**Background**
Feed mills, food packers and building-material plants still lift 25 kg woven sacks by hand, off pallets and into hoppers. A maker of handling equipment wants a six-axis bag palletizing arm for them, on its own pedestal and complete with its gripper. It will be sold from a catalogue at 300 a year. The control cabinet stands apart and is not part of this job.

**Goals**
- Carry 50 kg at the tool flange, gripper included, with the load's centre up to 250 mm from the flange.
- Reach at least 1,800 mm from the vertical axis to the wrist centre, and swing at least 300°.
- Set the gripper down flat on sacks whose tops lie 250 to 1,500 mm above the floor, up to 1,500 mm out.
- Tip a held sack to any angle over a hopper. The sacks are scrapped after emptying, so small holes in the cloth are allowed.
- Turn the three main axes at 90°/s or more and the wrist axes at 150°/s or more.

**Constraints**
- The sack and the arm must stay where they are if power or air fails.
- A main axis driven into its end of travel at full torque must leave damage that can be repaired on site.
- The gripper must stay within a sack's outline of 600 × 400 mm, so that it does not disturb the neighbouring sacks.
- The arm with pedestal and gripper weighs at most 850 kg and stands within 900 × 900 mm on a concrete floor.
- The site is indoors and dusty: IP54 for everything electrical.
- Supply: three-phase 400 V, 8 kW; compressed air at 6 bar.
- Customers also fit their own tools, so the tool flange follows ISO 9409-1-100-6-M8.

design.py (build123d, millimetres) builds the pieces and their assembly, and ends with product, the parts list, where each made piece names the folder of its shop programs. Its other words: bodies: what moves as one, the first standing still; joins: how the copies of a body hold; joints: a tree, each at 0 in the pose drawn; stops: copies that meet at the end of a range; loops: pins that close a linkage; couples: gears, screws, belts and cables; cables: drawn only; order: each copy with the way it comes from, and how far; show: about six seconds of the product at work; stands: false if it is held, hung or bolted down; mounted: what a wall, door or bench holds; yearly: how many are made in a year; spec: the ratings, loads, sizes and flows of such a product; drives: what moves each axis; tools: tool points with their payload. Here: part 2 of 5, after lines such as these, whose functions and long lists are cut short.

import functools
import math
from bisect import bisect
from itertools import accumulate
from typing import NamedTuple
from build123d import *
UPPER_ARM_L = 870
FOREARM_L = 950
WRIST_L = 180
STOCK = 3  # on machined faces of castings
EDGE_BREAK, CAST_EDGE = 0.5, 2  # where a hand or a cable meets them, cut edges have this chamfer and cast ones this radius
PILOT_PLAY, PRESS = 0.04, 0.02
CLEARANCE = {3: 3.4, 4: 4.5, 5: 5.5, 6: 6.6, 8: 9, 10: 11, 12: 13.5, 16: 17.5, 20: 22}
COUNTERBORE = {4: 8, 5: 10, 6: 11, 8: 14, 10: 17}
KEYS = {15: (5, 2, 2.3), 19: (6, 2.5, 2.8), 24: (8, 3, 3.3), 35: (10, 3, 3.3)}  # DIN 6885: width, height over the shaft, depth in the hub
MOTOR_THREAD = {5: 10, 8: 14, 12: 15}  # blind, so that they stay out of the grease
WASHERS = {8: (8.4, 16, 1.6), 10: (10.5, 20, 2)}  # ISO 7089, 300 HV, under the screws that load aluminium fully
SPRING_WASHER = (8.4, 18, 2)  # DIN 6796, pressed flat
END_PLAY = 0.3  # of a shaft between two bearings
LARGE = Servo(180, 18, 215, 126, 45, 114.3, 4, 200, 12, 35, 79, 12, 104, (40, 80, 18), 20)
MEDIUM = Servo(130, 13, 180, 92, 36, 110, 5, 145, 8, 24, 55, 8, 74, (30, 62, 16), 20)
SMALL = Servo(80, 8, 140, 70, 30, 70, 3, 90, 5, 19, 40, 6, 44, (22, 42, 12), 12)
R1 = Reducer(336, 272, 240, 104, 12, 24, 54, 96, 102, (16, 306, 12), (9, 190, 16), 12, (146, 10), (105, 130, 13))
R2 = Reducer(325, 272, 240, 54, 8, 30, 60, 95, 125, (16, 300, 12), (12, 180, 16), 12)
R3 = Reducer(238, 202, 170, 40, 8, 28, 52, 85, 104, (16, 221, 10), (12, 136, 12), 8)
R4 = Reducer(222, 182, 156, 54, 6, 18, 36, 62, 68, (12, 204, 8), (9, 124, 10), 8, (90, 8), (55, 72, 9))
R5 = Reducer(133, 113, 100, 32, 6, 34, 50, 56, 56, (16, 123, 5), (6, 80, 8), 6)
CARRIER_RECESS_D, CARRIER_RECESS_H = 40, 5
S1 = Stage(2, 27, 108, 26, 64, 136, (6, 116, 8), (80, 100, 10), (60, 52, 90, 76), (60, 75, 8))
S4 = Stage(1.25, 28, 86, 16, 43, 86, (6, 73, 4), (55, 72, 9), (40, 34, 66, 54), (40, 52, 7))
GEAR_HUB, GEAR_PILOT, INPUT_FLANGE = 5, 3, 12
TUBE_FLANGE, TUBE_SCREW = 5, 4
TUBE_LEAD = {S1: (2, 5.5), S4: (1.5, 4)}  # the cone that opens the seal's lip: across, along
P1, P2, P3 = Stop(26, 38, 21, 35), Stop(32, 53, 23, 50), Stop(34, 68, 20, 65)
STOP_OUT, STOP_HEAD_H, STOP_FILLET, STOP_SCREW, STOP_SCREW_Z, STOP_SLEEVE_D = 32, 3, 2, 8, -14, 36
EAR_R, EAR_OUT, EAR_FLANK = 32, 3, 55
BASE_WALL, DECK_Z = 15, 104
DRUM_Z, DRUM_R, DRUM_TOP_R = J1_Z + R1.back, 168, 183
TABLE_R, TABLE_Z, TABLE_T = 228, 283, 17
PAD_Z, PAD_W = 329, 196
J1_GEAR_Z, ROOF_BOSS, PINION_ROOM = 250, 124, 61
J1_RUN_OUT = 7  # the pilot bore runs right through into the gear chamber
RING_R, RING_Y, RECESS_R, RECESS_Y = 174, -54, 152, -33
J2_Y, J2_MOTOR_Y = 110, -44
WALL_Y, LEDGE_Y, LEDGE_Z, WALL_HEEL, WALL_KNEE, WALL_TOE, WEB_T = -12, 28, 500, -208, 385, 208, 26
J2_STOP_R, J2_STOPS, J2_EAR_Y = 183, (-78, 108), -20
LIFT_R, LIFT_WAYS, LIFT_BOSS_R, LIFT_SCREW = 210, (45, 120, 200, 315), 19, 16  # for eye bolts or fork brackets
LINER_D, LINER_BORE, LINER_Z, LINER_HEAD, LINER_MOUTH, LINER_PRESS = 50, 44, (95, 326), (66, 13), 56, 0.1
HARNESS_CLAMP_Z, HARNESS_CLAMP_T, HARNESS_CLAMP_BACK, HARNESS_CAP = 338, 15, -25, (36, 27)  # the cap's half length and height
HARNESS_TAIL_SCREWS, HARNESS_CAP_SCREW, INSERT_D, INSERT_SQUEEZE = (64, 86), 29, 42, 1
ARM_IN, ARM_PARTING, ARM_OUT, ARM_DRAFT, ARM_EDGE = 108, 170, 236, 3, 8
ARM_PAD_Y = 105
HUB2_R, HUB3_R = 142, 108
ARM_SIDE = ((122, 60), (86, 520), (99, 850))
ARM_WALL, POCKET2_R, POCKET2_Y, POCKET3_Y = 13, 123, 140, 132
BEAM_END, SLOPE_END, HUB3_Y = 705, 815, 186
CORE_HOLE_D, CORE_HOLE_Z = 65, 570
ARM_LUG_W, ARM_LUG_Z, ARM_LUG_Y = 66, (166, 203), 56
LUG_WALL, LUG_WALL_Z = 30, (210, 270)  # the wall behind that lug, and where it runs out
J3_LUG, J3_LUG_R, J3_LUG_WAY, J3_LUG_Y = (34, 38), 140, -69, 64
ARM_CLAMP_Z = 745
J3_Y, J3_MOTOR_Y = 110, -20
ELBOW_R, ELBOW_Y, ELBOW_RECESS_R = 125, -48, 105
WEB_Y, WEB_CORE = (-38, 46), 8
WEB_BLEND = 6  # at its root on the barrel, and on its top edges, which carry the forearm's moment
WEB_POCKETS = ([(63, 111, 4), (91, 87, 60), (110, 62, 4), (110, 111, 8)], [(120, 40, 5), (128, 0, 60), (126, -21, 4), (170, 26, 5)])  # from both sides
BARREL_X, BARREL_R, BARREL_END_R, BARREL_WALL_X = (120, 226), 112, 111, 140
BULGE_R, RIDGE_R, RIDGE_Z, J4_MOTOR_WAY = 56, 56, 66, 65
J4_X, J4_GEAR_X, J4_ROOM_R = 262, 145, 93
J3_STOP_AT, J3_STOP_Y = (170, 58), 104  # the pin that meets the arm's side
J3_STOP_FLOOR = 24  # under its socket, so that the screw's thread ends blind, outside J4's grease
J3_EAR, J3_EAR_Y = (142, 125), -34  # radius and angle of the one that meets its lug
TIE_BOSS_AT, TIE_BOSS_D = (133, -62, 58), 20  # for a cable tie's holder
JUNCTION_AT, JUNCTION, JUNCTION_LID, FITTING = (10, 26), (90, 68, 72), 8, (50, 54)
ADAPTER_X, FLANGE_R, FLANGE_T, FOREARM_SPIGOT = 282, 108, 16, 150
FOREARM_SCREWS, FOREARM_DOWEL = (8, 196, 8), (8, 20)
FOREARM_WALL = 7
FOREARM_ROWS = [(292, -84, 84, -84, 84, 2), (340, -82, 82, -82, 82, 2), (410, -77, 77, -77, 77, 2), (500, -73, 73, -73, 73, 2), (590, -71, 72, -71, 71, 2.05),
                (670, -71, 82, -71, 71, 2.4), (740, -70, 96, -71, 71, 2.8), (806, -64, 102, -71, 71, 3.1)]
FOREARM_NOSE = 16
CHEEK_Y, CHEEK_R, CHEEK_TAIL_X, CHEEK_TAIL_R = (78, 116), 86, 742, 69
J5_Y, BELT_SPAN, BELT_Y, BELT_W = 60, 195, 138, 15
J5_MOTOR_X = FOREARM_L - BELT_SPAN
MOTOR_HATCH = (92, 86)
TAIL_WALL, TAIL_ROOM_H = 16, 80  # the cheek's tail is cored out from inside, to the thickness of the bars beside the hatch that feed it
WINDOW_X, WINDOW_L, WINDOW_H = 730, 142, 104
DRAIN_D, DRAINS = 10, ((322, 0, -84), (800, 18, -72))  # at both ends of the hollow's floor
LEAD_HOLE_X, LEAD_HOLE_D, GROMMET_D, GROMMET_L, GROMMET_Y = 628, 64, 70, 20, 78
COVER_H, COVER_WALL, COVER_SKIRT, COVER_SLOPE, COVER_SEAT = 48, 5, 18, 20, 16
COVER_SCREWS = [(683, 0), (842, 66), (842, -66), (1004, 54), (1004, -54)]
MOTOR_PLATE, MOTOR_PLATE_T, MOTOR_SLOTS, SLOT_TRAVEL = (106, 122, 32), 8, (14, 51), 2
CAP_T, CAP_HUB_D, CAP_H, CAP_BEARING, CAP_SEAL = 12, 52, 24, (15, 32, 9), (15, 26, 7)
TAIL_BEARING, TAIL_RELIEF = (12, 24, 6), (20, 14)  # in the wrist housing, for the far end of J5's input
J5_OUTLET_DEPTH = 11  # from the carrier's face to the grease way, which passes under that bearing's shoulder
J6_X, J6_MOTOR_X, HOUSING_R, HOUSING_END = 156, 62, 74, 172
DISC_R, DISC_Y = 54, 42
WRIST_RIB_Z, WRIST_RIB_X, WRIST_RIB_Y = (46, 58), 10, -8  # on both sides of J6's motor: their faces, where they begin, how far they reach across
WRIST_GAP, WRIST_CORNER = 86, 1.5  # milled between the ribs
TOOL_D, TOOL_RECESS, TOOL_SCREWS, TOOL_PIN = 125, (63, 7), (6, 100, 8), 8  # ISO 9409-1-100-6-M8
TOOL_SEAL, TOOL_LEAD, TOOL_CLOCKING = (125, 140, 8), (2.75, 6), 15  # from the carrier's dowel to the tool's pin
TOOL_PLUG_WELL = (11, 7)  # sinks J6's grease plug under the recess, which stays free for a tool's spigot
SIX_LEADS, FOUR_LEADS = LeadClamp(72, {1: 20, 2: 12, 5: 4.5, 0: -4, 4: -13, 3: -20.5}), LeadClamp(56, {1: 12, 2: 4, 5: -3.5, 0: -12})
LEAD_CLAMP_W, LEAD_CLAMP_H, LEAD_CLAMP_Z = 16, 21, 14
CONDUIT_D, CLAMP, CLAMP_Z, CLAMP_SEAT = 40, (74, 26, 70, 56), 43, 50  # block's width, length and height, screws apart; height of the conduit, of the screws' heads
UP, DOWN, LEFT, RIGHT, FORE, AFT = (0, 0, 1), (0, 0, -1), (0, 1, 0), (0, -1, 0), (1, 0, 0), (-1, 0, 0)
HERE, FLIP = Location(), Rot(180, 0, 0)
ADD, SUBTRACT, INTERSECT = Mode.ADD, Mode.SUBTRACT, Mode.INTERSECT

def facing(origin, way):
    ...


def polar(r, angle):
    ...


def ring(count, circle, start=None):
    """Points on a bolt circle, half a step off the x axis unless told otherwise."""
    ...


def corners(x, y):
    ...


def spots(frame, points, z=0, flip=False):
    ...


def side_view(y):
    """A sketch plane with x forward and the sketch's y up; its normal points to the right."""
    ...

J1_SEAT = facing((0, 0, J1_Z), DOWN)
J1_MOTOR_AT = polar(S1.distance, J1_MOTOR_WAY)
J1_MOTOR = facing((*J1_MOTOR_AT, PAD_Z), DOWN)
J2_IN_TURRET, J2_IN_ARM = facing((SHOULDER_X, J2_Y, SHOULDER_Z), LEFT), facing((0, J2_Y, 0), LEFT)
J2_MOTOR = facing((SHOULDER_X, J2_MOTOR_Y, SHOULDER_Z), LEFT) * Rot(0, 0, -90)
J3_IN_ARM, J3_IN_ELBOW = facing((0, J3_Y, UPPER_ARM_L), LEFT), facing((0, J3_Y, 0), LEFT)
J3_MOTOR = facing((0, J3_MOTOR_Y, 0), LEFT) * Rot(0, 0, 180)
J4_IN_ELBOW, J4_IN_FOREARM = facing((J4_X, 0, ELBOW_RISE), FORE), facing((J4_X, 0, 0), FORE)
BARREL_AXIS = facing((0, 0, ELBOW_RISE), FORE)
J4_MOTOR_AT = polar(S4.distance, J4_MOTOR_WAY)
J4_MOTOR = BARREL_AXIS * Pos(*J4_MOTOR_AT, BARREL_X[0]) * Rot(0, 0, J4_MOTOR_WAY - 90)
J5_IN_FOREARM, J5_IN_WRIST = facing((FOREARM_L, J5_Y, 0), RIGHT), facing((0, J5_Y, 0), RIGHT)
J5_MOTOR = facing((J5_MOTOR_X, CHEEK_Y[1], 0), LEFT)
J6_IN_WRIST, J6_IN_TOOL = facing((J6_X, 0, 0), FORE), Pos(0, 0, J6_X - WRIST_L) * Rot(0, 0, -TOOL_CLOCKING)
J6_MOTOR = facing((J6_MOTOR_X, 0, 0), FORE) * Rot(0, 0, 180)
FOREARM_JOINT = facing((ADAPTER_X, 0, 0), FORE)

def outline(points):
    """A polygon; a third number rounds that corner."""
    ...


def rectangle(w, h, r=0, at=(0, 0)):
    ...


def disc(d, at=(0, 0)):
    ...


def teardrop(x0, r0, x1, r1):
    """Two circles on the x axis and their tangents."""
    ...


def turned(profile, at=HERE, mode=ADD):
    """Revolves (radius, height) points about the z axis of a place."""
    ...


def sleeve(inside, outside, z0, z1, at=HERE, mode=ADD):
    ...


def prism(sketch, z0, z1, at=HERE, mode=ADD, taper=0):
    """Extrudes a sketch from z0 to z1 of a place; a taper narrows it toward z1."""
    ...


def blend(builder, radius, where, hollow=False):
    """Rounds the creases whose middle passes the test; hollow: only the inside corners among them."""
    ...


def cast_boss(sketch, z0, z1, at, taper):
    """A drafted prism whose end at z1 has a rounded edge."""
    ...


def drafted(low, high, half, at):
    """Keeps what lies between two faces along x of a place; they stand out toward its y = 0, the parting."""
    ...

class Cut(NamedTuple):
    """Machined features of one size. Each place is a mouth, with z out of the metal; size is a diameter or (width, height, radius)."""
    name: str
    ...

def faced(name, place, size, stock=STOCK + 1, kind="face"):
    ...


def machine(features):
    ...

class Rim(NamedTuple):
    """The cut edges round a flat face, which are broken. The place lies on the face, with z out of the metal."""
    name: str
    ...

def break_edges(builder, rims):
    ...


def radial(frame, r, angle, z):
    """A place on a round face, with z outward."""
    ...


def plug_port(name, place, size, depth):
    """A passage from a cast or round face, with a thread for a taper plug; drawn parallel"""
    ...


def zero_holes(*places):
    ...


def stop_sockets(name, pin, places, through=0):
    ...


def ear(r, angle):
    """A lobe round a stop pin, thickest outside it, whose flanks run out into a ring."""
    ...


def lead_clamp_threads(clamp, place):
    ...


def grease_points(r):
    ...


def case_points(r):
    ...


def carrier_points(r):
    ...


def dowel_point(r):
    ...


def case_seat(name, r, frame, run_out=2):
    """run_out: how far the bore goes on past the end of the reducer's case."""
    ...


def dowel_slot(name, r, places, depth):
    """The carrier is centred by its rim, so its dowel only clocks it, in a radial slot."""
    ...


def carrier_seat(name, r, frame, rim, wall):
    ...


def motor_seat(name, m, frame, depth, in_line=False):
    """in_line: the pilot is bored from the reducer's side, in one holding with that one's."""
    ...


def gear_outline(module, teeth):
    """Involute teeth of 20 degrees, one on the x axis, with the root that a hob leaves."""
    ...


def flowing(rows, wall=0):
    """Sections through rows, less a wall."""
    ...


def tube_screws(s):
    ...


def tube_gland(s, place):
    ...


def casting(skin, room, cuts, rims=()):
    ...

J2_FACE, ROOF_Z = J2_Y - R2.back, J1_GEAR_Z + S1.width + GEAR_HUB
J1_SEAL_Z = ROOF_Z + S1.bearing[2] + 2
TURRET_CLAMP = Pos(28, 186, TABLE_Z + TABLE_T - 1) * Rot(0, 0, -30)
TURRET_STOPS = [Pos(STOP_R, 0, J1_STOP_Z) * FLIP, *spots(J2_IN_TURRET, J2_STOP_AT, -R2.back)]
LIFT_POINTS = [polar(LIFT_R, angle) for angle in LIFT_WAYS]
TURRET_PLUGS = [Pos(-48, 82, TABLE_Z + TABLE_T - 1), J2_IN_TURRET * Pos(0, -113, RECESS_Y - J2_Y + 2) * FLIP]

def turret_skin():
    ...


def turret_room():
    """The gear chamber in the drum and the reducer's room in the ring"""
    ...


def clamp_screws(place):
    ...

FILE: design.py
TURRET_CUTS = [
    faced("drum face", Pos(0, 0, DRUM_Z) * FLIP, 2 * DRUM_R + 4, 8),
    *case_seat("J1", R1, J1_SEAT, J1_RUN_OUT),
    faced("gear chamber roof", Pos(0, 0, ROOF_Z) * FLIP, ROOF_BOSS + 8, kind="pocket"),
    Cut("centre gear bearing seat", "bore", [Pos(0, 0, ROOF_Z) * FLIP], S1.bearing[1] - PRESS / 2, S1.bearing[2] + END_PLAY, 0.5),
    Cut("bearing relief", "pocket", [Pos(0, 0, J1_SEAL_Z - 2) * FLIP], S1.bearing[1] - 7, 2),
    Cut("cable tube seal seat", "bore", [Pos(0, 0, J1_SEAL_Z) * FLIP], S1.seal[1], S1.seal[2], 0.5),
    Cut("liner seat", "bore", [Pos(0, 0, J1_SEAL_Z + S1.seal[2]) * FLIP], LINER_HEAD[0], LINER_Z[1] - J1_SEAL_Z - S1.seal[2], 0.5),
    Cut("harness way", "pocket", [Pos(0, 0, LINER_Z[1]) * FLIP], LINER_MOUTH, HARNESS_CLAMP_Z - LINER_Z[1]),
    Cut("harness clamp threads", "tap", [facing((x, WALL_Y, HARNESS_CLAMP_Z + HARNESS_CLAMP_T / 2), RIGHT) for x in HARNESS_TAIL_SCREWS], 6, 14),
    faced("J1 stop seat", TURRET_STOPS[0], STOP_SLEEVE_D + 2, kind="pocket"),
    faced("J1 motor pad", Pos(J1_MOTOR_AT[0] - 42, J1_MOTOR_AT[1] - 13, PAD_Z), (PAD_W + 88, PAD_W + 20, 40), 8),
    *motor_seat("J1", LARGE, J1_MOTOR, 8),
    Cut("pinion room", "pocket", [J1_MOTOR * Pos(0, 0, 8) * FLIP], PINION_ROOM, PAD_Z - 8 - ROOF_Z + 2),
    faced("clamp seat", TURRET_CLAMP, CLAMP[0] + 10, 4, "pocket"),
    Cut("clamp threads", "tap", clamp_screws(TURRET_CLAMP), 6, 12),
    faced("lifting seats", spots(HERE, LIFT_POINTS, TABLE_Z + TABLE_T), 2 * LIFT_BOSS_R + 2, 6, "pocket"),
    Cut("lifting threads", "tap", spots(HERE, LIFT_POINTS, TABLE_Z + TABLE_T), LIFT_SCREW, 27),
    faced("J2 reducer face", J2_IN_TURRET * Pos(0, 0, -R2.back), 2 * RING_R + 4, STOCK),
    faced("J2 stop seats", TURRET_STOPS[1:], 4 * EAR_R, kind="pocket"),
    *case_seat("J2", R2, J2_IN_TURRET),
    *stop_sockets("J1", P1, TURRET_STOPS[:1]),
    *stop_sockets("J2", P2, TURRET_STOPS[1:], J2_FACE - P2.depth - J2_EAR_Y),
    faced("J2 motor pad", J2_MOTOR * FLIP, (PAD_W, PAD_W, 24), kind="pocket"),
    faced("grease port seats", TURRET_PLUGS, 22, 6, "pocket"),
    Cut("J1 grease inlet", "tap through", TURRET_PLUGS[:1], 10, 23),
    Cut("J2 grease inlet", "tap through", TURRET_PLUGS[1:], 10, 14),
    *motor_seat("J2", LARGE, J2_MOTOR, J2_Y - R2.length - 4 - J2_MOTOR_Y, in_line=True),
    zero_holes(radial(HERE, DRUM_R, 90, 200), radial(J2_IN_TURRET, RING_R - 1, 0, 36 - J2_Y)),
]
TURRET_RIMS = [Rim("drum face", Pos(0, 0, DRUM_Z) * FLIP), Rim("J1 motor pad", Pos(0, 0, PAD_Z), where=lambda p: p.Y < RING_Y),
               Rim("J2 reducer face", J2_IN_TURRET * Pos(0, 0, -R2.back)), Rim("J2 motor pad", J2_MOTOR * FLIP)]


def make_turret():
    return casting(turret_skin(), turret_room(), TURRET_CUTS, TURRET_RIMS)


# ---------------------------------------------------------------- upper arm
ARM_CLAMP = facing((0, POCKET3_Y, ARM_CLAMP_Z), LEFT)
ARM_PLUGS = [J2_IN_ARM * Pos(0, 0, POCKET2_Y - J2_Y), J3_IN_ARM * Pos(0, 0, POCKET3_Y - J3_Y)]


def arm_outline(less=0):
    """Two hubs and a waisted beam, seen from the side."""
    with BuildSketch() as sketch:
        with BuildLine():
            right = ThreePointArc(*[(x - less, z) for x, z in ARM_SIDE])
            left = ThreePointArc(*[(less - x, z) for x, z in ARM_SIDE])
            Line(right @ 0, left @ 0)
            Line(right @ 1, left @ 1)
        make_face()
        Circle(HUB2_R - less)
        with Locations((0, UPPER_ARM_L)):
            Circle(HUB3_R - less)
        fillet([v for v in sketch.vertices() if 20 < v.Y < UPPER_ARM_L - 10], 110 + less)
    return sketch.sketch


@functools.cache
def arm_skin():
    view = side_view(0).location
    with BuildPart() as arm:
        prism(arm_outline(), -ARM_PARTING, -ARM_OUT - 5, view, taper=ARM_DRAFT)
        prism(outline([(0, -200), (ARM_OUT, -200), (ARM_OUT, BEAM_END + 8, 40), (HUB3_Y, SLOPE_END, 150), (HUB3_Y, 1100), (0, 1100)]), -200, 200, Plane.YZ.location,
              INTERSECT)
        blend(arm, ARM_EDGE, lambda p: p.Y > HUB3_Y - 1)
        prism(arm_outline(), -ARM_PARTING, -ARM_IN, view, taper=ARM_DRAFT)
        fillet(arm.faces().sort_by(Axis.Y)[0].edges(), ARM_EDGE)
        for r, frame in ((R2, J2_IN_ARM), (R3, J3_IN_ARM)):
            turned([(0, ARM_IN - J2_Y + 1), (r.carrier / 2 + 9, ARM_IN - J2_Y + 1), (r.carrier / 2 + 8, ARM_PAD_Y - STOCK - J2_Y), (0, ARM_PAD_Y - STOCK - J2_Y)], frame)
        prism(rectangle(ARM_LUG_W + 3, ARM_LUG_Z[1] - ARM_LUG_Z[0], 6, (0, sum(ARM_LUG_Z) / 2)), -ARM_IN - 1, -ARM_LUG_Y, view, taper=3)
        prism(rectangle(*J3_LUG, 5, (J3_LUG_R, 0)), -ARM_IN - 1, -J3_LUG_Y, view * Pos(0, UPPER_ARM_L, 0) * Rot(0, 0, J3_LUG_WAY), taper=2)
        for y in (ARM_PARTING - 12, ARM_PARTING + 32):  # a pad for the casting's gate, dressed flat
            prism(rectangle(28, 14, 2, (0, 4 - HUB2_R)), -ARM_PARTING, -y, view, taper=1)
        blend(arm, 5, lambda p: abs(p.Y - ARM_IN) < 0.1, hollow=True)
    return arm.part


@functools.cache
def arm_room():
    view, floor2, floor3 = side_view(0).location, POCKET2_Y + STOCK, POCKET3_Y + STOCK
    with BuildPart() as beam:
        prism(arm_outline(ARM_WALL + 2), -ARM_IN - ARM_WALL, ARM_WALL - ARM_OUT, view)
        prism(rectangle(400, BEAM_END - 20 - HUB2_R, 0, (0, (BEAM_END - 20 + HUB2_R) / 2)), 0, -300, view, INTERSECT)
        prism(outline([(ARM_IN, 0), (ARM_IN + LUG_WALL, 0), (ARM_IN + LUG_WALL, LUG_WALL_Z[0]), (ARM_IN, LUG_WALL_Z[1])]), -200, 200, Plane.YZ.location, SUBTRACT)
        blend(beam, 10, lambda p: True)
    with BuildPart() as trough:
        prism(arm_outline(ARM_WALL + 3), -floor3, -ARM_OUT - 4, view)
        prism(rectangle(400, 400, 0, (0, BEAM_END + 200)), 0, -300, view, INTERSECT)
        blend(trough, 8, lambda p: p.Y < ARM_OUT)
    with BuildPart() as room:
        add([beam.part, trough.part])
        turned([(0, floor2 - J2_Y), (POCKET2_R - 4, floor2 - J2_Y, 8), (POCKET2_R, ARM_OUT + 4 - J2_Y), (0, ARM_OUT + 4 - J2_Y)], J2_IN_ARM)
        for z in (HUB2_R - 10, BEAM_END - 10):  # ways for the harness
            prism(rectangle(104, 74, 16, (0, ARM_OUT - ARM_WALL - 40)), z - 35, z + 35)
        prism(disc(CORE_HOLE_D, (0, CORE_HOLE_Z)), -ARM_IN - ARM_WALL - 5, 4 - ARM_IN, view)
    return room.part


ARM_CUTS = [
    faced("J2 hub face", J2_IN_ARM * Pos(0, 0, ARM_PAD_Y - J2_Y) * FLIP, R2.carrier + 20),
    faced("J3 hub face", J3_IN_ARM * Pos(0, 0, ARM_PAD_Y - J3_Y) * FLIP, R3.carrier + 20),
    *carrier_seat("J2", R2, J2_IN_ARM, J2_Y - ARM_PAD_Y, POCKET2_Y + STOCK - J2_Y),
    *carrier_seat("J3", R3, J3_IN_ARM, J3_Y - ARM_PAD_Y, POCKET3_Y + STOCK - J3_Y),
    faced("J2 screw seat", J2_IN_ARM * Pos(0, 0, POCKET2_Y - J2_Y), R2.carrier_screws[1] + 32, kind="pocket"),
    faced("J3 screw seat", J3_IN_ARM * Pos(0, 0, POCKET3_Y - J3_Y), R3.carrier_screws[1] + 24, kind="pocket"),
    Cut("J2 grease outlet", "tap through", ARM_PLUGS[:1], 10, POCKET2_Y - J2_Y),
    Cut("J3 grease outlet", "tap through", ARM_PLUGS[1:], 10, POCKET3_Y - J3_Y),
    faced("clamp seat", ARM_CLAMP, (CLAMP[0] + 12, CLAMP[1] + 12, 10.5), kind="pocket"),
    Cut("clamp threads", "tap", clamp_screws(ARM_CLAMP), 6, 12),
    zero_holes(radial(J2_IN_ARM, HUB2_R - 2.5, 0, 14), radial(J3_IN_ARM, HUB3_R - 2.5, 180, 14)),
]


def make_upper_arm():
    return casting(arm_skin(), arm_room(), ARM_CUTS)


# ---------------------------------------------------------------- elbow
J3_FACE, J4_SEAL_X = J3_Y - R3.back, BARREL_WALL_X - S4.bearing[2] - 2
ELBOW_STOPS = [facing((x, y, z), LEFT) for (x, z), y in ((J3_STOP_AT, J3_STOP_Y), (polar(*J3_EAR), J3_FACE))]
JUNCTION_SEAT = Pos(*JUNCTION_AT, ELBOW_R - 3)
JUNCTION_SCREWS = [(-24, -12), (32, -12)]
ELBOW_PLUGS = [radial(BARREL_AXIS, RIDGE_Z + RIDGE_R - 3, 0, 180), J3_MOTOR * Pos(0, 78, 0) * FLIP]
RIDGE_END, TIE_BOSS = BARREL_AXIS * Pos(102, -18, BARREL_X[0]) * FLIP, facing(TIE_BOSS_AT, RIGHT)


@functools.cache
def elbow_skin():
    view, (back, front) = side_view(0).location, BARREL_X
    low = polar(ELBOW_R - 3, -48)
    web = outline([(0, 0), low, (195, 30, 60), (215, 70), (215, ELBOW_R - 1), (0, ELBOW_R - 1)])
    with BuildPart() as barrel:
        turned([(0, back - 20), (BARREL_R - 11, back - 20), (BARREL_R, back + 60, 200), (BARREL_END_R, front + 6), (0, front + 6)], BARREL_AXIS)
        turned([(0, back - 20), (BULGE_R, back - 20), (BULGE_R, back + 42, 60), (BULGE_R - 26, back + 92), (0, back + 92)], BARREL_AXIS * Pos(*J4_MOTOR_AT, 0))
        turned([(0, back - 20), (RIDGE_R, back - 20), (RIDGE_R, front - 26, 20), (RIDGE_R - 18, front - 2), (0, front - 2)], BARREL_AXIS * Pos(RIDGE_Z, 0, 0))
        drafted(back - 1.5, front + 1.5, 130, HERE)
        blend(barrel, 5, lambda p: True, hollow=True)
        blend(barrel, CAST_EDGE, lambda p: p.X < back)
    with BuildPart() as lobe:  # its back slopes, to let the cutters by to J4's motor face
        for y in (J3_FACE + STOCK, J3_EAR_Y):
            prism(ear(*J3_EAR), 0, -y, view, taper=2)
        prism(outline([(J3_EAR_Y - 1, ELBOW_R - 4), (0, ELBOW_R + 37), (J3_EAR_Y - 1, ELBOW_R + 37)]), -200, 0, Plane.YZ.location, SUBTRACT)
        sleeve(0, 2 * ELBOW_RECESS_R + 12, -100, 100, facing((0, 0, 0), LEFT), SUBTRACT)
    with BuildPart() as elbow:
        for y in WEB_Y:
            prism(web, 0, -y, view, taper=3)
        sleeve(0, 2 * ELBOW_RECESS_R + 8, -100, 100, facing((0, 0, 0), LEFT), SUBTRACT)
        turned([(0, J3_MOTOR_Y - STOCK), (ELBOW_RECESS_R - 2, J3_MOTOR_Y - STOCK, 6), (ELBOW_RECESS_R, ELBOW_Y, 4), (ELBOW_R - 2, ELBOW_Y, 7), (ELBOW_R, 0),
                (ELBOW_R - 2, J3_FACE + STOCK), (0, J3_FACE + STOCK)], facing((0, 0, 0), LEFT))
        add(barrel.part)
        blend(elbow, WEB_BLEND, lambda p: p.X > 114 and 26 < p.Z < ELBOW_R and p.Y > WEB_Y[0] - 1 and math.hypot(p.X, p.Z) > ELBOW_R + 1, hollow=True)
        blend(elbow, WEB_BLEND, lambda p: p.Z > ELBOW_R - 5 and p.X < back - 20 and min(abs(p.Y - y) for y in WEB_Y) < 0.01 and math.hypot(p.X, p.Z) > ELBOW_R + 1)
        add(lobe.part)
        turned([(0, 0), (TIE_BOSS_D / 2, 0, 2), (TIE_BOSS_D / 2 + 2, -30), (0, -30)], TIE_BOSS)
        for pocket in WEB_POCKETS:
            for y in WEB_Y:
                prism(outline(pocket), -y, math.copysign(WEB_CORE, -y), view, SUBTRACT, 2)
        blend(elbow, 2.5, lambda p: abs(abs(p.Y) - WEB_CORE) < 0.01, hollow=True)
        prism(teardrop(0, EAR_R + 2, 46, EAR_R + 8), 0, -J3_STOP_Y - STOCK, view * Pos(*J3_STOP_AT) * Rot(0, 0, 90), taper=2)
    return elbow.part


@functools.cache
def elbow_room():
    """The rooms of the J3 and J4 reducers and of J4's gears, and the cored sockets of the stop pins"""
    deep, seat = -R3.length - 4, J4_X - R4.back
    with BuildPart() as room:
        turned([(0, -R3.back + 6), (R3.pilot / 2 - STOCK, -R3.back + 6), (R3.pilot / 2 - STOCK, -R3.case), (R3.carrier / 2 + 7, -R3.case), (R3.carrier / 2 + 6, deep, 4),
                (MEDIUM.pilot / 2 - STOCK, deep), (MEDIUM.pilot / 2 - STOCK, J3_MOTOR_Y - J3_Y - 6), (0, J3_MOTOR_Y - J3_Y - 6)], J3_IN_ELBOW)
        turned([(0, seat + 8), (R4.pilot / 2 - STOCK, seat + 8), (R4.pilot / 2 - STOCK, seat - 30), (J4_ROOM_R, seat - 36, 4), (J4_ROOM_R, BARREL_WALL_X + STOCK, 4),
                (0, BARREL_WALL_X + STOCK)], BARREL_AXIS)
        turned([(0, 0), (EAR_R - 4, 0), (EAR_R - 7, -P3.depth - J3_STOP_FLOOR, 6), (0, -P3.depth - J3_STOP_FLOOR)], ELBOW_STOPS[0], SUBTRACT)
        for socket in ELBOW_STOPS:
            sleeve(0, P3.shank - 2 * STOCK, STOCK - P3.depth, STOCK + 2, socket)
    return room.part


ELBOW_CUTS = [
    faced("J3 reducer face", J3_IN_ELBOW * Pos(0, 0, -R3.back), 2 * ELBOW_R, STOCK, "pocket"),
    *case_seat("J3", R3, J3_IN_ELBOW),
    faced("J3 stop seats", ELBOW_STOPS, 2 * (EAR_R + EAR_OUT + 2), kind="pocket"),
    *stop_sockets("J3 front", P3, ELBOW_STOPS[:1]),
    *stop_sockets("J3 back", P3, ELBOW_STOPS[1:]),
    faced("J3 motor seat", J3_MOTOR * FLIP, MEDIUM.pcd + 36, kind="pocket"),
    *motor_seat("J3", MEDIUM, J3_MOTOR, J3_Y - R3.length - 4 - J3_MOTOR_Y, in_line=True),
    faced("barrel face", BARREL_AXIS * Pos(0, 0, BARREL_X[1]), 2 * BARREL_R + 4, 7),
    *case_seat("J4", R4, J4_IN_ELBOW),
    faced("gear chamber floor", BARREL_AXIS * Pos(0, 0, BARREL_WALL_X), 116, kind="pocket"),
    Cut("centre gear bearing seat", "bore", [BARREL_AXIS * Pos(0, 0, BARREL_WALL_X)], S4.bearing[1] - PRESS / 2, S4.bearing[2] + END_PLAY, 0.5),
    Cut("bearing relief", "pocket", [BARREL_AXIS * Pos(0, 0, BARREL_WALL_X - S4.bearing[2])], S4.bearing[1] - 5, 2),
    Cut("cable tube seal seat", "bore", [BARREL_AXIS * Pos(0, 0, J4_SEAL_X)], S4.seal[1], S4.seal[2], 0.5),
    Cut("cable tube way", "pocket", [BARREL_AXIS * Pos(0, 0, J4_SEAL_X - S4.seal[2])], S4.tube[0] + 3, 8),
    faced("J4 motor face", BARREL_AXIS * Pos(J4_MOTOR_AT[0] + 8, J4_MOTOR_AT[1] + 48, BARREL_X[0]) * FLIP, (122, 202, 40), 6),
    *motor_seat("J4", SMALL, J4_MOTOR, 6),
    Cut("pinion way", "pocket", [J4_MOTOR * Pos(0, 0, 6) * FLIP], S4.module * (S4.pinion + 4), 20),
    faced("ridge end", RIDGE_END, 24, 5, "pocket"),
    Cut("accessory thread", "tap", [RIDGE_END], 10, 14),
    Cut("cable tie thread", "tap", [TIE_BOSS], 8, 10),
    faced("junction box seat", JUNCTION_SEAT, (JUNCTION[0] + 10, JUNCTION[1] + 10, 10.5), 16, "pocket"),
    Cut("junction box threads", "tap", spots(JUNCTION_SEAT, JUNCTION_SCREWS), 5, 10),
    faced("J4 grease port seat", ELBOW_PLUGS[0], 22, 5, "pocket"),
    Cut("J4 grease inlet", "tap through", ELBOW_PLUGS[:1], 10, 28),
    Cut("J3 grease inlet", "tap through", ELBOW_PLUGS[1:], 10, 22),
    zero_holes(radial(J3_IN_ELBOW, ELBOW_R - 1.5, 180, 44 - J3_Y), radial(BARREL_AXIS, BARREL_END_R, 270, BARREL_X[1] - 10)),
]
BARREL_RIMS = [Rim("barrel face", BARREL_AXIS * Pos(0, 0, BARREL_X[1]))]
RING_RIMS = [Rim("J3 reducer face", J3_IN_ELBOW * Pos(0, 0, -R3.back), where=lambda p: p.Z < 0)]


def make_elbow_housing():
    return casting(elbow_skin(), elbow_room(), ELBOW_CUTS, BARREL_RIMS + RING_RIMS)


# ---------------------------------------------------------------- forearm and wrist
CHEEK = facing((0, CHEEK_Y[1], 0), LEFT)
FOREARM_END = FOREARM_ROWS[-1][0] + FOREARM_NOSE
FLANGE_RELIEF = (FOREARM_ROWS[0][2] + 1, 10)  # the screw seats round the tube: radius, width
FOREARM_CLAMP = Pos(716, -8, 78) * Rot(0, 0, 70)


def cheek_outline(less=0):
    return teardrop(CHEEK_TAIL_X, CHEEK_TAIL_R - less, FOREARM_L, CHEEK_R - less)


@functools.cache
def forearm_skin():
    (inner, outer), (x, *rest), root = CHEEK_Y, FOREARM_ROWS[-1], FLANGE_RELIEF[0]
    with BuildPart() as cheek:
        prism(cheek_outline(), 10 - inner, -outer - 10, side_view(0).location)
        prism(outline([(inner - 4, 0), (inner - 2, 100), (outer + 2, 100), (outer + 4, 0), (outer + 2, -100), (inner - 2, -100)]), 0, 1100, Plane.YZ.location, INTERSECT)
    with BuildPart() as forearm:
        loft(flowing(FOREARM_ROWS))
        loft([flowing([(x + along, *rest)], FOREARM_NOSE - across)[0] for across, along in (polar(FOREARM_NOSE, a) for a in (0, 20, 40, 60, 80))])
        turned([(0, -6), (FLANGE_R, -6), (FLANGE_R, FLANGE_T + 2), (root + 2, FLANGE_T + 3.5, 5), (root - 5, FLANGE_T + 14), (0, FLANGE_T + 14)], FOREARM_JOINT)
        drafted(ADAPTER_X - 2, FOREARM_END - 3.2, FLANGE_R + 1, Rot(90, 0, 0))
        add(cheek.part)
        blend(forearm, 5, lambda p: CHEEK_TAIL_X - CHEEK_TAIL_R - 1 < p.X < CHEEK_TAIL_X - 50, hollow=True)
        add(cast_boss(rectangle(SIX_LEADS.length + 8, LEAD_CLAMP_W + 8, 5), -26, 0, FOREARM_CLAMP, 3))
    return forearm.part


@functools.cache
def forearm_room():
    rows = [(ADAPTER_X + FLANGE_T + 5, *FOREARM_ROWS[0][1:]), *FOREARM_ROWS[1:-1], (FOREARM_END - 13, *FOREARM_ROWS[-1][1:])]
    with BuildPart() as tail:
        prism(cheek_outline(TAIL_WALL), -30, TAIL_WALL - CHEEK_Y[1], side_view(0).location)
        prism(rectangle(2 * CHEEK_TAIL_X, TAIL_ROOM_H), 0, -CHEEK_Y[1], side_view(0).location, INTERSECT)
        blend(tail, 5, lambda p: True)
    with BuildPart() as room:
        loft(flowing(rows, FOREARM_WALL))
        add(tail.part)
        sleeve(0, FOREARM_SPIGOT - 2 * STOCK, -8, 26, FOREARM_JOINT * Rot(0, 0, 45))
        prism(rectangle(WINDOW_L, WINDOW_H, WINDOW_H / 2 - 4, (WINDOW_X, 0)), 10, 80, side_view(0).location)
        prism(rectangle(*MOTOR_HATCH, 8, (J5_MOTOR_X, 0)), -40, -CHEEK_Y[1] - 8, side_view(0).location)
        prism(disc(LEAD_HOLE_D, (LEAD_HOLE_X, 0)), -30, -90, side_view(0).location)
        prism(disc(R5.pilot - 2 * STOCK, (FOREARM_L, 0)), 8 - CHEEK_Y[0], -CHEEK_Y[1] - 8, side_view(0).location)
    return room.part


def cheek_spots(points):
    return [facing((x, CHEEK_Y[1], z), LEFT) for x, z in points]


MOTOR_PLATE_SCREWS = corners(*MOTOR_SLOTS)
GROMMET_SEAT = facing((LEAD_HOLE_X, GROMMET_Y, 0), LEFT)
J5_SEAT = J5_IN_FOREARM * Pos(0, 0, -R5.front) * FLIP
FOREARM_CUTS = [
    faced("cheek face", CHEEK * Pos((CHEEK_TAIL_X + FOREARM_L) / 2 + 8, 0, 0), (372, 180, 1), 5),
    Cut("J5 reducer recess", "pocket", [CHEEK * Pos(FOREARM_L, 0, 0)], R5.od + 2, CHEEK_Y[1] - J5_Y - R5.front),
    Cut("J5 pilot bore", "bore", [J5_SEAT], R5.pilot, J5_Y + R5.front - CHEEK_Y[0] + 5, 0.5),
    Cut("J5 case threads", "tap through", spots(J5_SEAT, case_points(R5)), 5, J5_Y + R5.front - CHEEK_Y[0] + 5),
    Cut("grommet seat", "pocket", [GROMMET_SEAT * Pos(0, 0, 8)], GROMMET_D, GROMMET_L + 12),
    Cut("cover threads", "tap", cheek_spots(COVER_SCREWS), 5, 11),
    Cut("motor plate threads", "tap", spots(J5_MOTOR, MOTOR_PLATE_SCREWS), 5, 11),
    faced("cheek's inner face", facing((FOREARM_END + 128, CHEEK_Y[0], 0), RIGHT), (220, 200, 10.5), 5, "pocket"),
    faced("flange face", FOREARM_JOINT * FLIP, 2 * FLANGE_R + 4, 6),
    Cut("spigot bore", "bore", [FOREARM_JOINT * FLIP], FOREARM_SPIGOT, FLANGE_T + 8, 0.5),
    Cut("flange screw holes", "drill", spots(FOREARM_JOINT, ring(*FOREARM_SCREWS[:2]), 0, True), CLEARANCE[8], FLANGE_T + 4),
    Cut("dowel slot", "pocket", spots(FOREARM_JOINT, [(FOREARM_SCREWS[1] / 2, 0)], 0, True),
        (FOREARM_DOWEL[0] + 3, FOREARM_DOWEL[0] + 2 * PILOT_PLAY, FOREARM_DOWEL[0] / 2), 9),
    lead_clamp_threads(SIX_LEADS, FOREARM_CLAMP),
    Cut("drain holes", "drill", [facing(at, DOWN) for at in DRAINS], DRAIN_D, FOREARM_WALL + 3),
    zero_holes(radial(J5_IN_FOREARM, CHEEK_R, 90, -36)),
]
FOREARM_RIMS = [Rim("cheek face", CHEEK), Rim("cheek's inner face", facing((0, CHEEK_Y[0], 0), RIGHT), where=lambda p: p.X > FOREARM_L - CHEEK_R),
                Rim("flange face", FOREARM_JOINT * FLIP), Rim("flange's back", FOREARM_JOINT * Pos(0, 0, FLANGE_T))]


def make_forearm():
    with BuildPart() as forearm:
        add(casting(forearm_skin(), forearm_room(), FOREARM_CUTS))
        sleeve(2 * FLANGE_RELIEF[0], 2 * FLANGE_R + 10, FLANGE_T, FLANGE_T + FLANGE_RELIEF[1], FOREARM_JOINT, SUBTRACT)
        break_edges(forearm, FOREARM_RIMS)
    return forearm.part


def cover_body(wall):
    """A short skirt, then a slope to the flat face."""
    with BuildPart() as body:
        prism(cheek_outline(wall), -STOCK, COVER_SKIRT - wall / 4, CHEEK, taper=2)
        extrude(body.faces().sort_by(Axis.Y)[-1], COVER_H - COVER_SKIRT - wall * 3 / 4, taper=math.degrees(math.atan2(COVER_SLOPE, COVER_H - COVER_SKIRT)))
        blend(body, 16 - wall, lambda p: p.Y > CHEEK_Y[1])
    return body.part


@functools.cache
def cover_skin():
    return cover_body(0)


@functools.cache
def cover_room():
    with BuildPart() as room:
        add(cover_body(COVER_WALL))
        for place, (x, z) in zip(cheek_spots(COVER_SCREWS), COVER_SCREWS):  # each screw boss runs out into the wall
            outward = math.degrees(math.atan2(-z, x - min(max(x, CHEEK_TAIL_X), FOREARM_L)))
            prism(teardrop(0, 7.5, 16, 7.5), COVER_H, -STOCK, place * Rot(0, 0, outward), SUBTRACT, taper=1.5)
    return room.part


COVER_CUTS = [
    faced("rim", CHEEK * Pos((CHEEK_TAIL_X + FOREARM_L) / 2 + 8, 0, 0) * FLIP, (372, 180, 1)),
    Cut("counterbores", "pocket", [p * Pos(0, 0, COVER_H) for p in cheek_spots(COVER_SCREWS)], COUNTERBORE[5], COVER_H - COVER_SEAT),
    Cut("screw holes", "drill", [p * FLIP for p in cheek_spots(COVER_SCREWS)], CLEARANCE[5], COVER_SEAT + 1),
]
COVER_RIMS = [Rim("rim", CHEEK * FLIP)]


def make_belt_cover():
    return casting(cover_skin(), cover_room(), COVER_CUTS, COVER_RIMS)


WRIST_AXIS = facing((0, 0, 0), FORE)
DISC_OUT, J6_WALL = J5_Y + 3, 17
WRIST_PLUGS = [radial(J5_IN_WRIST, DISC_R, 180, J5_OUTLET_DEPTH), radial(WRIST_AXIS, HOUSING_R - 1, 0, 88)]
WRIST_CLAMP = facing((84, 8 - HOUSING_R, 0), RIGHT) * Rot(0, 0, 90)
J5_HEADS = 9  # counterbores' depth


@functools.cache
def wrist_skin():
    """The arm from J5's disc to J6's housing is a channel, with the motor between its ribs."""
    (near, far), root = WRIST_RIB_Z, J6_MOTOR_X + 12
    with BuildPart() as arm:
        prism(teardrop(0, DISC_R, root, far), 30 - WRIST_RIB_Y, -DISC_OUT - 10, side_view(0).location)
        plan = outline([(-DISC_R - 5, DISC_Y - 3.5), (WRIST_RIB_X, DISC_Y - 3.5, 30), (root, WRIST_RIB_Y), (root + far, WRIST_RIB_Y), (root + far, DISC_Y - 10),
                        (root + 4, DISC_OUT + 3.5, 30), (-DISC_R - 5, DISC_OUT + 3.5)])
        extrude(plan, far + 5, both=True, taper=1.2, mode=INTERSECT)
        channel = outline([(DISC_Y - 4, 0, 40), (DISC_Y - 3, near, 3), (-HOUSING_R, near), (-HOUSING_R, -near), (DISC_Y - 3, -near, 3)])
        prism(channel, -100, J6_MOTOR_X, Plane.YZ.location, SUBTRACT)
    with BuildPart() as wrist:
        turned([(0, J6_MOTOR_X - 4.5), (HOUSING_R - 4, J6_MOTOR_X - 4.5, 12), (HOUSING_R, J6_MOTOR_X + 40, 100), (HOUSING_R, HOUSING_END + 5), (0, HOUSING_END + 5)],
               WRIST_AXIS)
        drafted(J6_MOTOR_X - 2, HOUSING_END + 2, HOUSING_R + 1, Rot(90, 0, 0))
        add(arm.part)
        blend(wrist, 2.5, lambda p: J6_MOTOR_X - 6 < p.X < J6_MOTOR_X and abs(p.Z) < near + 1, hollow=True)
    return wrist.part


@functools.cache
def wrist_room():
    seat = J6_X - R5.back
    with BuildPart() as room:
        turned([(0, HOUSING_END + 8), (R5.od / 2 - 2, HOUSING_END + 8), (R5.od / 2 - 2, seat + STOCK), (R5.pilot / 2 - STOCK, seat + STOCK),
                (R5.pilot / 2 - STOCK, J6_MOTOR_X + J6_WALL, 5),
                (SMALL.pilot / 2 - STOCK, J6_MOTOR_X + J6_WALL), (SMALL.pilot / 2 - STOCK, J6_MOTOR_X - 8), (0, J6_MOTOR_X - 8)], WRIST_AXIS)
    return room.part

WRIST_CUTS = [
    faced("front face", WRIST_AXIS * Pos(0, 0, HOUSING_END), 2 * HOUSING_R + 4, 5),
    Cut("seal seat", "bore", [WRIST_AXIS * Pos(0, 0, HOUSING_END)], TOOL_SEAL[1], TOOL_SEAL[2], 0.5),
    Cut("J6 reducer recess", "pocket", [WRIST_AXIS * Pos(0, 0, HOUSING_END - TOOL_SEAL[2])], R5.od + 2, HOUSING_END - TOOL_SEAL[2] - J6_X + R5.back),
    *case_seat("J6", R5, J6_IN_WRIST),
    Cut("J6 motor pilot bore", "bore", [J6_MOTOR * Pos(0, 0, J6_WALL)], SMALL.pilot, J6_WALL + 5),
    faced("J6 motor face", facing((J6_MOTOR_X, DISC_Y - 65, 0), AFT), (WRIST_GAP, 130, 10.5), 15, "pocket")._replace(corner=WRIST_CORNER),
    Cut("J6 motor threads", "tap", spots(J6_MOTOR, ring(4, SMALL.pcd), 0, True), SMALL.screw, MOTOR_THREAD[SMALL.screw]),
    faced("lead clamp seat", WRIST_CLAMP, (FOUR_LEADS.length + 24, LEAD_CLAMP_W + 6, 8.5), 8, "pocket"),
    lead_clamp_threads(FOUR_LEADS, WRIST_CLAMP),
    faced("arm's inner face", facing((J6_MOTOR_X - 70, DISC_Y, 0), RIGHT), (130, WRIST_GAP, 10.5), 5, "pocket"),
    faced("disc face", J5_IN_WRIST * Pos(0, 0, J5_Y - DISC_OUT) * FLIP, 2 * DISC_R + 12, 5, "pocket"),
    *carrier_seat("J5", R5, J5_IN_WRIST, DISC_OUT - J5_Y, J5_Y - DISC_Y),
    Cut("input bearing seat", "bore", [J5_IN_WRIST * FLIP], TAIL_BEARING[1] - PRESS / 2, TAIL_BEARING[2] + END_PLAY, 0.5),
    Cut("bearing relief", "pocket", [J5_IN_WRIST * Pos(0, 0, TAIL_BEARING[2]) * FLIP], TAIL_RELIEF[0], TAIL_RELIEF[1] - TAIL_BEARING[2]),
    Cut("counterbores", "pocket", spots(J5_IN_WRIST, carrier_points(R5), J5_Y - DISC_Y + 5), SPRING_WASHER[1] + 1, J5_HEADS + 5),
    *plug_port("J5 grease outlet", WRIST_PLUGS[0], 8, DISC_R - TAIL_RELIEF[0] / 2 + 2),
    *plug_port("J6 grease inlet", WRIST_PLUGS[1], 8, 22),
    zero_holes(radial(J5_IN_WRIST, DISC_R, 90, 4), radial(WRIST_AXIS, HOUSING_R - 1, 180, 88)),  # J6's gauge takes the tool's pin hole
]


def make_wrist_housing():
    return casting(wrist_skin(), wrist_room(), WRIST_CUTS)


# ---------------------------------------------------------------- turned pieces; profiles are (radius, height)
class Groove(NamedTuple):
    """In a turned piece's outside: the floor's diameter, the two walls, the corners' radius."""
    d: float
    low: float
    high: float
    r: float = 0


def turned_piece(profile, cuts=(), groove=None):
    with BuildPart() as piece:
        turned(profile)
        if groove:
            floor, corner = groove.d / 2, [groove.r] * bool(groove.r)
            turned([(floor, groove.low, *corner), (floor + 10, groove.low), (floor + 10, groove.high), (floor, groove.high, *corner)], mode=SUBTRACT)
        machine(cuts)
    return piece.part


def bolt_holes(name, points, z, screw, depth, head=0):
    """Clearance holes from height z down, with counterbores as deep as head, if it is given."""
    return [Cut(name, "drill", spots(HERE, points, z), CLEARANCE[screw],
                depth)] + [Cut(f"{name}, counterbores", "pocket", spots(HERE, points, z), COUNTERBORE[screw], head)] * bool(head)


# The adapter stands on the J4 carrier's face
ADAPTER_T, ADAPTER_RIM, ADAPTER_SPIGOT_H = ADAPTER_X - J4_X, 3, 4
ADAPTER_TOP, ADAPTER_SPIGOT_R = ADAPTER_T + ADAPTER_SPIGOT_H, (FOREARM_SPIGOT - 0.16) / 2
ADAPTER_PROFILE = [(S4.tube[0] / 2, 0), (R4.carrier / 2, 0), (R4.carrier / 2, 0.5 - ADAPTER_RIM), (R4.carrier / 2 + 0.5, -ADAPTER_RIM), (FLANGE_R - 1, -ADAPTER_RIM),
                   (FLANGE_R, 1 - ADAPTER_RIM),
                   (FLANGE_R, ADAPTER_T - 1), (FLANGE_R - 1, ADAPTER_T), (ADAPTER_SPIGOT_R, ADAPTER_T), (ADAPTER_SPIGOT_R, ADAPTER_TOP - 0.5),
                   (ADAPTER_SPIGOT_R - 0.5, ADAPTER_TOP), (S4.tube[0] / 2 + 0.5, ADAPTER_TOP), (S4.tube[0] / 2, ADAPTER_TOP - 0.5)]
ADAPTER_HEADS, FOREARM_DOWEL_AT = 12, [(FOREARM_SCREWS[1] / 2, 0)]
J4_OUTLET = radial(HERE, FLANGE_R, 320, ADAPTER_T / 2)
ADAPTER_CUTS = [*bolt_holes("carrier screw holes", carrier_points(R4), ADAPTER_TOP, 10, ADAPTER_TOP),
                Cut("counterbores", "pocket", spots(HERE, carrier_points(R4), ADAPTER_TOP), WASHERS[10][1] + 1, ADAPTER_HEADS),
                dowel_slot("J4", R4, spots(HERE, dowel_point(R4), ADAPTER_TOP), ADAPTER_TOP),
                Cut("forearm dowel hole", "ream blind", spots(HERE, FOREARM_DOWEL_AT, ADAPTER_T), FOREARM_DOWEL[0] - PRESS, 13),
                Cut("J4 grease way", "drill blind", spots(HERE, grease_points(R4)[2:], 0, True), R4.grease_ways[1], ADAPTER_T / 2),
                *plug_port("J4 grease outlet", J4_OUTLET, 10, FLANGE_R + 7 - R4.grease_ways[0] / 2), zero_holes(radial(HERE, FLANGE_R, 270, ADAPTER_T / 2)),
                Cut("forearm threads", "tap through", spots(HERE, ring(*FOREARM_SCREWS[:2]), ADAPTER_T), 8, ADAPTER_T + ADAPTER_RIM),
                Cut("cable tube threads", "tap", spots(HERE, tube_screws(S4), ADAPTER_TOP), TUBE_SCREW, 10), tube_gland(S4, Pos(0, 0, ADAPTER_TOP))]


def make_forearm_adapter():
    return turned_piece(ADAPTER_PROFILE, ADAPTER_CUTS)


TOOL_T = WRIST_L - J6_X
TOOL_PIN_AT = [(TOOL_SCREWS[1] / 2, 0)]
SPIGOT_R = (CARRIER_RECESS_D - PILOT_PLAY) / 2
TOOL_PROFILE = [(0, -TOOL_T - 4), (SPIGOT_R - 0.5, -TOOL_T - 4), (SPIGOT_R, -TOOL_T - 3.5), (SPIGOT_R, -TOOL_T), (TOOL_D / 2 - TOOL_LEAD[0], -TOOL_T),
                (TOOL_D / 2, TOOL_LEAD[1] - TOOL_T),
                (TOOL_D / 2, -1), (TOOL_D / 2 - 1, 0), (TOOL_RECESS[0] / 2 + 0.5, 0), (TOOL_RECESS[0] / 2, -0.5), (TOOL_RECESS[0] / 2, -TOOL_RECESS[1]),
                (0, -TOOL_RECESS[1])]
TOOL_FACE, TOOL_PLUG, TOOL_HEADS = Rot(0, 0, TOOL_CLOCKING), Pos(0, 0, -TOOL_RECESS[1] - TOOL_PLUG_WELL[1]), 12
# The flange is the lid of J6's grease room: the tool's holes are blind, and it lies on the carrier with liquid gasket.
TOOL_CUTS = [*bolt_holes("carrier screw holes", carrier_points(R5), 0, 8, TOOL_T, TOOL_HEADS),
             dowel_slot("J6", R5, spots(HERE, dowel_point(R5), -TOOL_T, True), R5.dowel + 1),
             Cut("tool threads", "tap", spots(TOOL_FACE, ring(*TOOL_SCREWS[:2])), TOOL_SCREWS[2], 15),
             Cut("tool pin hole", "ream blind", spots(TOOL_FACE, TOOL_PIN_AT), TOOL_PIN, 12),
             Cut("grease plug well", "pocket", [Pos(0, 0, -TOOL_RECESS[1])], *TOOL_PLUG_WELL),
             Cut("J6 grease outlet", "tap through", [TOOL_PLUG], 5, TOOL_T + 4 + TOOL_PLUG.position.Z)]


def make_tool_flange():
    return turned_piece(TOOL_PROFILE, TOOL_CUTS)


# The cap stands on the back of the J5 reducer's flange
CAP_RECESS = R5.case - R5.back + 1
CAP_BEARING_Z, CAP_SEAL_Z = CAP_RECESS + CAP_BEARING[2], CAP_H - CAP_SEAL[2]
CAP_PROFILE = [(R5.pilot / 2 + 0.5, 0), (R5.od / 2 - 0.5, 0), (R5.od / 2, 0.5), (R5.od / 2, CAP_T - 0.5), (R5.od / 2 - 0.5, CAP_T), (R5.pilot / 2, CAP_T),
               (CAP_HUB_D / 2 + 8, CAP_T + 4), (CAP_HUB_D / 2, CAP_H),
               (CAP_SEAL[1] / 2 + 0.5, CAP_H), (CAP_SEAL[1] / 2, CAP_H - 0.5), (CAP_SEAL[1] / 2, CAP_SEAL_Z), (CAP_SEAL[1] / 2 - 1, CAP_SEAL_Z),
               (CAP_SEAL[1] / 2 - 1, CAP_BEARING_Z),
               ((CAP_BEARING[1] - PRESS / 2) / 2, CAP_BEARING_Z), ((CAP_BEARING[1] - PRESS / 2) / 2, CAP_RECESS + 0.5), (CAP_BEARING[1] / 2 + 0.5, CAP_RECESS),
               (R5.pilot / 2, CAP_RECESS), (R5.pilot / 2, 0.5)]
CAP_PLUGS = spots(HERE, [(0, -45)], CAP_T + 1)
CAP_CUTS = [*bolt_holes("screw holes", case_points(R5), CAP_T, 5, CAP_T), faced("grease port seat", CAP_PLUGS, 12, kind="pocket"),
            Cut("J5 grease inlet", "tap through", CAP_PLUGS, 5, CAP_T + 1 - CAP_RECESS)]


def make_bearing_cap():
    return turned_piece(CAP_PROFILE, CAP_CUTS)


TUBE_L = {S1: LINER_Z[1] - LINER_HEAD[1] - 2 - DECK_Z, S4: J4_X + ADAPTER_TOP - BARREL_X[0] + 2}


def tube_profile(s, stock=0):
    """Keeps a hollow reducer's grease from the harness; the stock is for grinding"""
    r, bore, flange, end = (s.tube[0] - PILOT_PLAY) / 2, s.tube[1] / 2, s.tube[2] / 2, TUBE_L[s]
    track = [(r + stock, 0), (r + stock, end - TUBE_LEAD[s][1])]
    return [(bore + 1, -TUBE_FLANGE), (flange, -TUBE_FLANGE), (flange, 0), *track, (r - TUBE_LEAD[s][0], end), (bore + 0.7, end), (bore, end - 0.7), (bore, 1 - TUBE_FLANGE)]


def tube_cuts(s):
    return [Cut("screw holes", "drill", spots(HERE, tube_screws(s), -TUBE_FLANGE, True), CLEARANCE[TUBE_SCREW], TUBE_FLANGE)]


def make_j1_cable_tube():
    return turned_piece(tube_profile(S1), tube_cuts(S1))


def make_j4_cable_tube():
    return turned_piece(tube_profile(S4), tube_cuts(S4))


# The liner hangs in the standing J1 tube without touching it, and its head roofs the seal
LINER_NECK, LINER_HEAD_R = LINER_Z[1] - LINER_HEAD[1], (LINER_HEAD[0] + LINER_PRESS) / 2
LINER_PROFILE = [(LINER_BORE / 2 + 1.5, LINER_Z[0]), (LINER_D / 2 - 0.5, LINER_Z[0]), (LINER_D / 2, LINER_Z[0] + 2), (LINER_D / 2, LINER_NECK), (LINER_HEAD_R, LINER_NECK),
                 (LINER_HEAD_R, LINER_Z[1] - 1), (LINER_HEAD_R - 0.5, LINER_Z[1]), (LINER_MOUTH / 2, LINER_Z[1]), (LINER_BORE / 2 + 1.5, LINER_Z[1] - 4),
                 (LINER_BORE / 2, LINER_Z[1] - 10), (LINER_BORE / 2, LINER_Z[0] + 8)]


def make_j1_liner():
    return turned_piece(LINER_PROFILE)


# A stop pin's shank fills its socket up to the mouth; its screw lies below the stem, and takes none of the blow. A crash bends the stem, and the pin is then changed.
def stop_profile(pin):
    shank, head = (pin.shank - PILOT_PLAY) / 2, pin.stem / 2 + STOP_FILLET
    return [(0, -pin.depth), (shank - 1, -pin.depth), (shank, 1 - pin.depth), (shank, 0), (head, 0), (head, STOP_OUT - 2), (head - 2, STOP_OUT), (0, STOP_OUT)]


def stop_waist(pin):
    """The stem, where the sleeve lies."""
    return Groove(pin.stem, 0, STOP_OUT - STOP_HEAD_H, STOP_FILLET)


def stop_cuts(pin):
    return [Cut("counterbore", "pocket", [Pos(0, 0, STOP_OUT)], COUNTERBORE[STOP_SCREW], STOP_OUT - STOP_SCREW_Z),
            Cut("screw hole", "drill", [Pos(0, 0, -pin.depth) * FLIP], CLEARANCE[STOP_SCREW], STOP_SCREW_Z + pin.depth)]


def stop_pin(pin):
    return turned_piece(stop_profile(pin), stop_cuts(pin), stop_waist(pin))


def make_j1_stop_pin():
    return stop_pin(P1)


def make_j2_stop_pin():
    return stop_pin(P2)


def make_j3_stop_pin():
    return stop_pin(P3)


# ---------------------------------------------------------------- gears
def wheel_profile(s, stock=0):
    """From the face that lies on the reducer's input; the stock is for grinding."""
    tip, bore, journal, pilot = s.module * (s.wheel + 2) / 2, s.sleeve / 2, (s.bearing[0] + PRESS / 2) / 2 + stock, s.sleeve / 2 + 5 - stock
    shoulder, end = s.width + GEAR_HUB, s.width + GEAR_HUB + s.bearing[2]
    return [(pilot + 0.5, 0), (tip, 0), (tip, s.width), (journal + 2.5 - stock, s.width), (journal + 2.5 - stock, shoulder), (journal, shoulder), (journal, end - 0.5),
            (journal - 0.5, end),
            (bore, end), (bore, GEAR_PILOT + 1), (pilot, GEAR_PILOT + 1), (pilot, 0.5)]


def wheel_cuts(s):
    return bolt_holes("screw holes", ring(*s.screws[:2]), s.width, s.screws[2], s.width, s.screws[2] + 0.5)


def centre_gear(s):
    with BuildPart() as gear:
        prism(gear_outline(s.module, s.wheel), -1, s.width + GEAR_HUB + s.bearing[2] + 1)
        turned([(r + 1 if r > s.flange / 2 else r, z) for r, z in wheel_profile(s)], mode=INTERSECT)
        machine(wheel_cuts(s))
    return gear.part


def shoulder(m):
    return m.pilot_h + 2


def pinion_profile(s, m, stock=0):
    """In the motor's frame; it ends 1 beyond the shaft, so that the end screw clamps it."""
    tip, hub, bore, end = s.module * (s.pinion + 2) / 2, math.floor(s.module * (s.pinion - 2.5) - 1) / 2, m.shaft / 2 - stock, m.shaft_l + 1
    return [(bore + 0.5, shoulder(m)), (hub, shoulder(m)), (hub, end - s.width - 2), (tip, end - s.width - 2), (tip, end), (bore + 0.5, end), (bore, end - 0.5),
            (bore, shoulder(m) + 0.5)]


def keyway(shaft, z0, z1, mode=SUBTRACT):
    width, _, depth = KEYS[shaft]
    prism(rectangle(shaft / 2 + depth, width, 0, ((shaft / 2 + depth) / 2, 0)), z0, z1, mode=mode)


def pinion(s, m):
    tip = s.module * (s.pinion + 2) / 2
    with BuildPart() as gear:
        prism(gear_outline(s.module, s.pinion), 0, m.shaft_l + 2)
        turned([(r + 1 if r == tip else r, z) for r, z in pinion_profile(s, m)], mode=INTERSECT)
        keyway(m.shaft, 0, m.shaft_l + 2)
    return gear.part


def make_j1_centre_gear():
    return centre_gear(S1)


def make_j4_centre_gear():
    return centre_gear(S4)


def make_j1_pinion():
    return pinion(S1, LARGE)


def make_j4_pinion():
    return pinion(S4, SMALL)
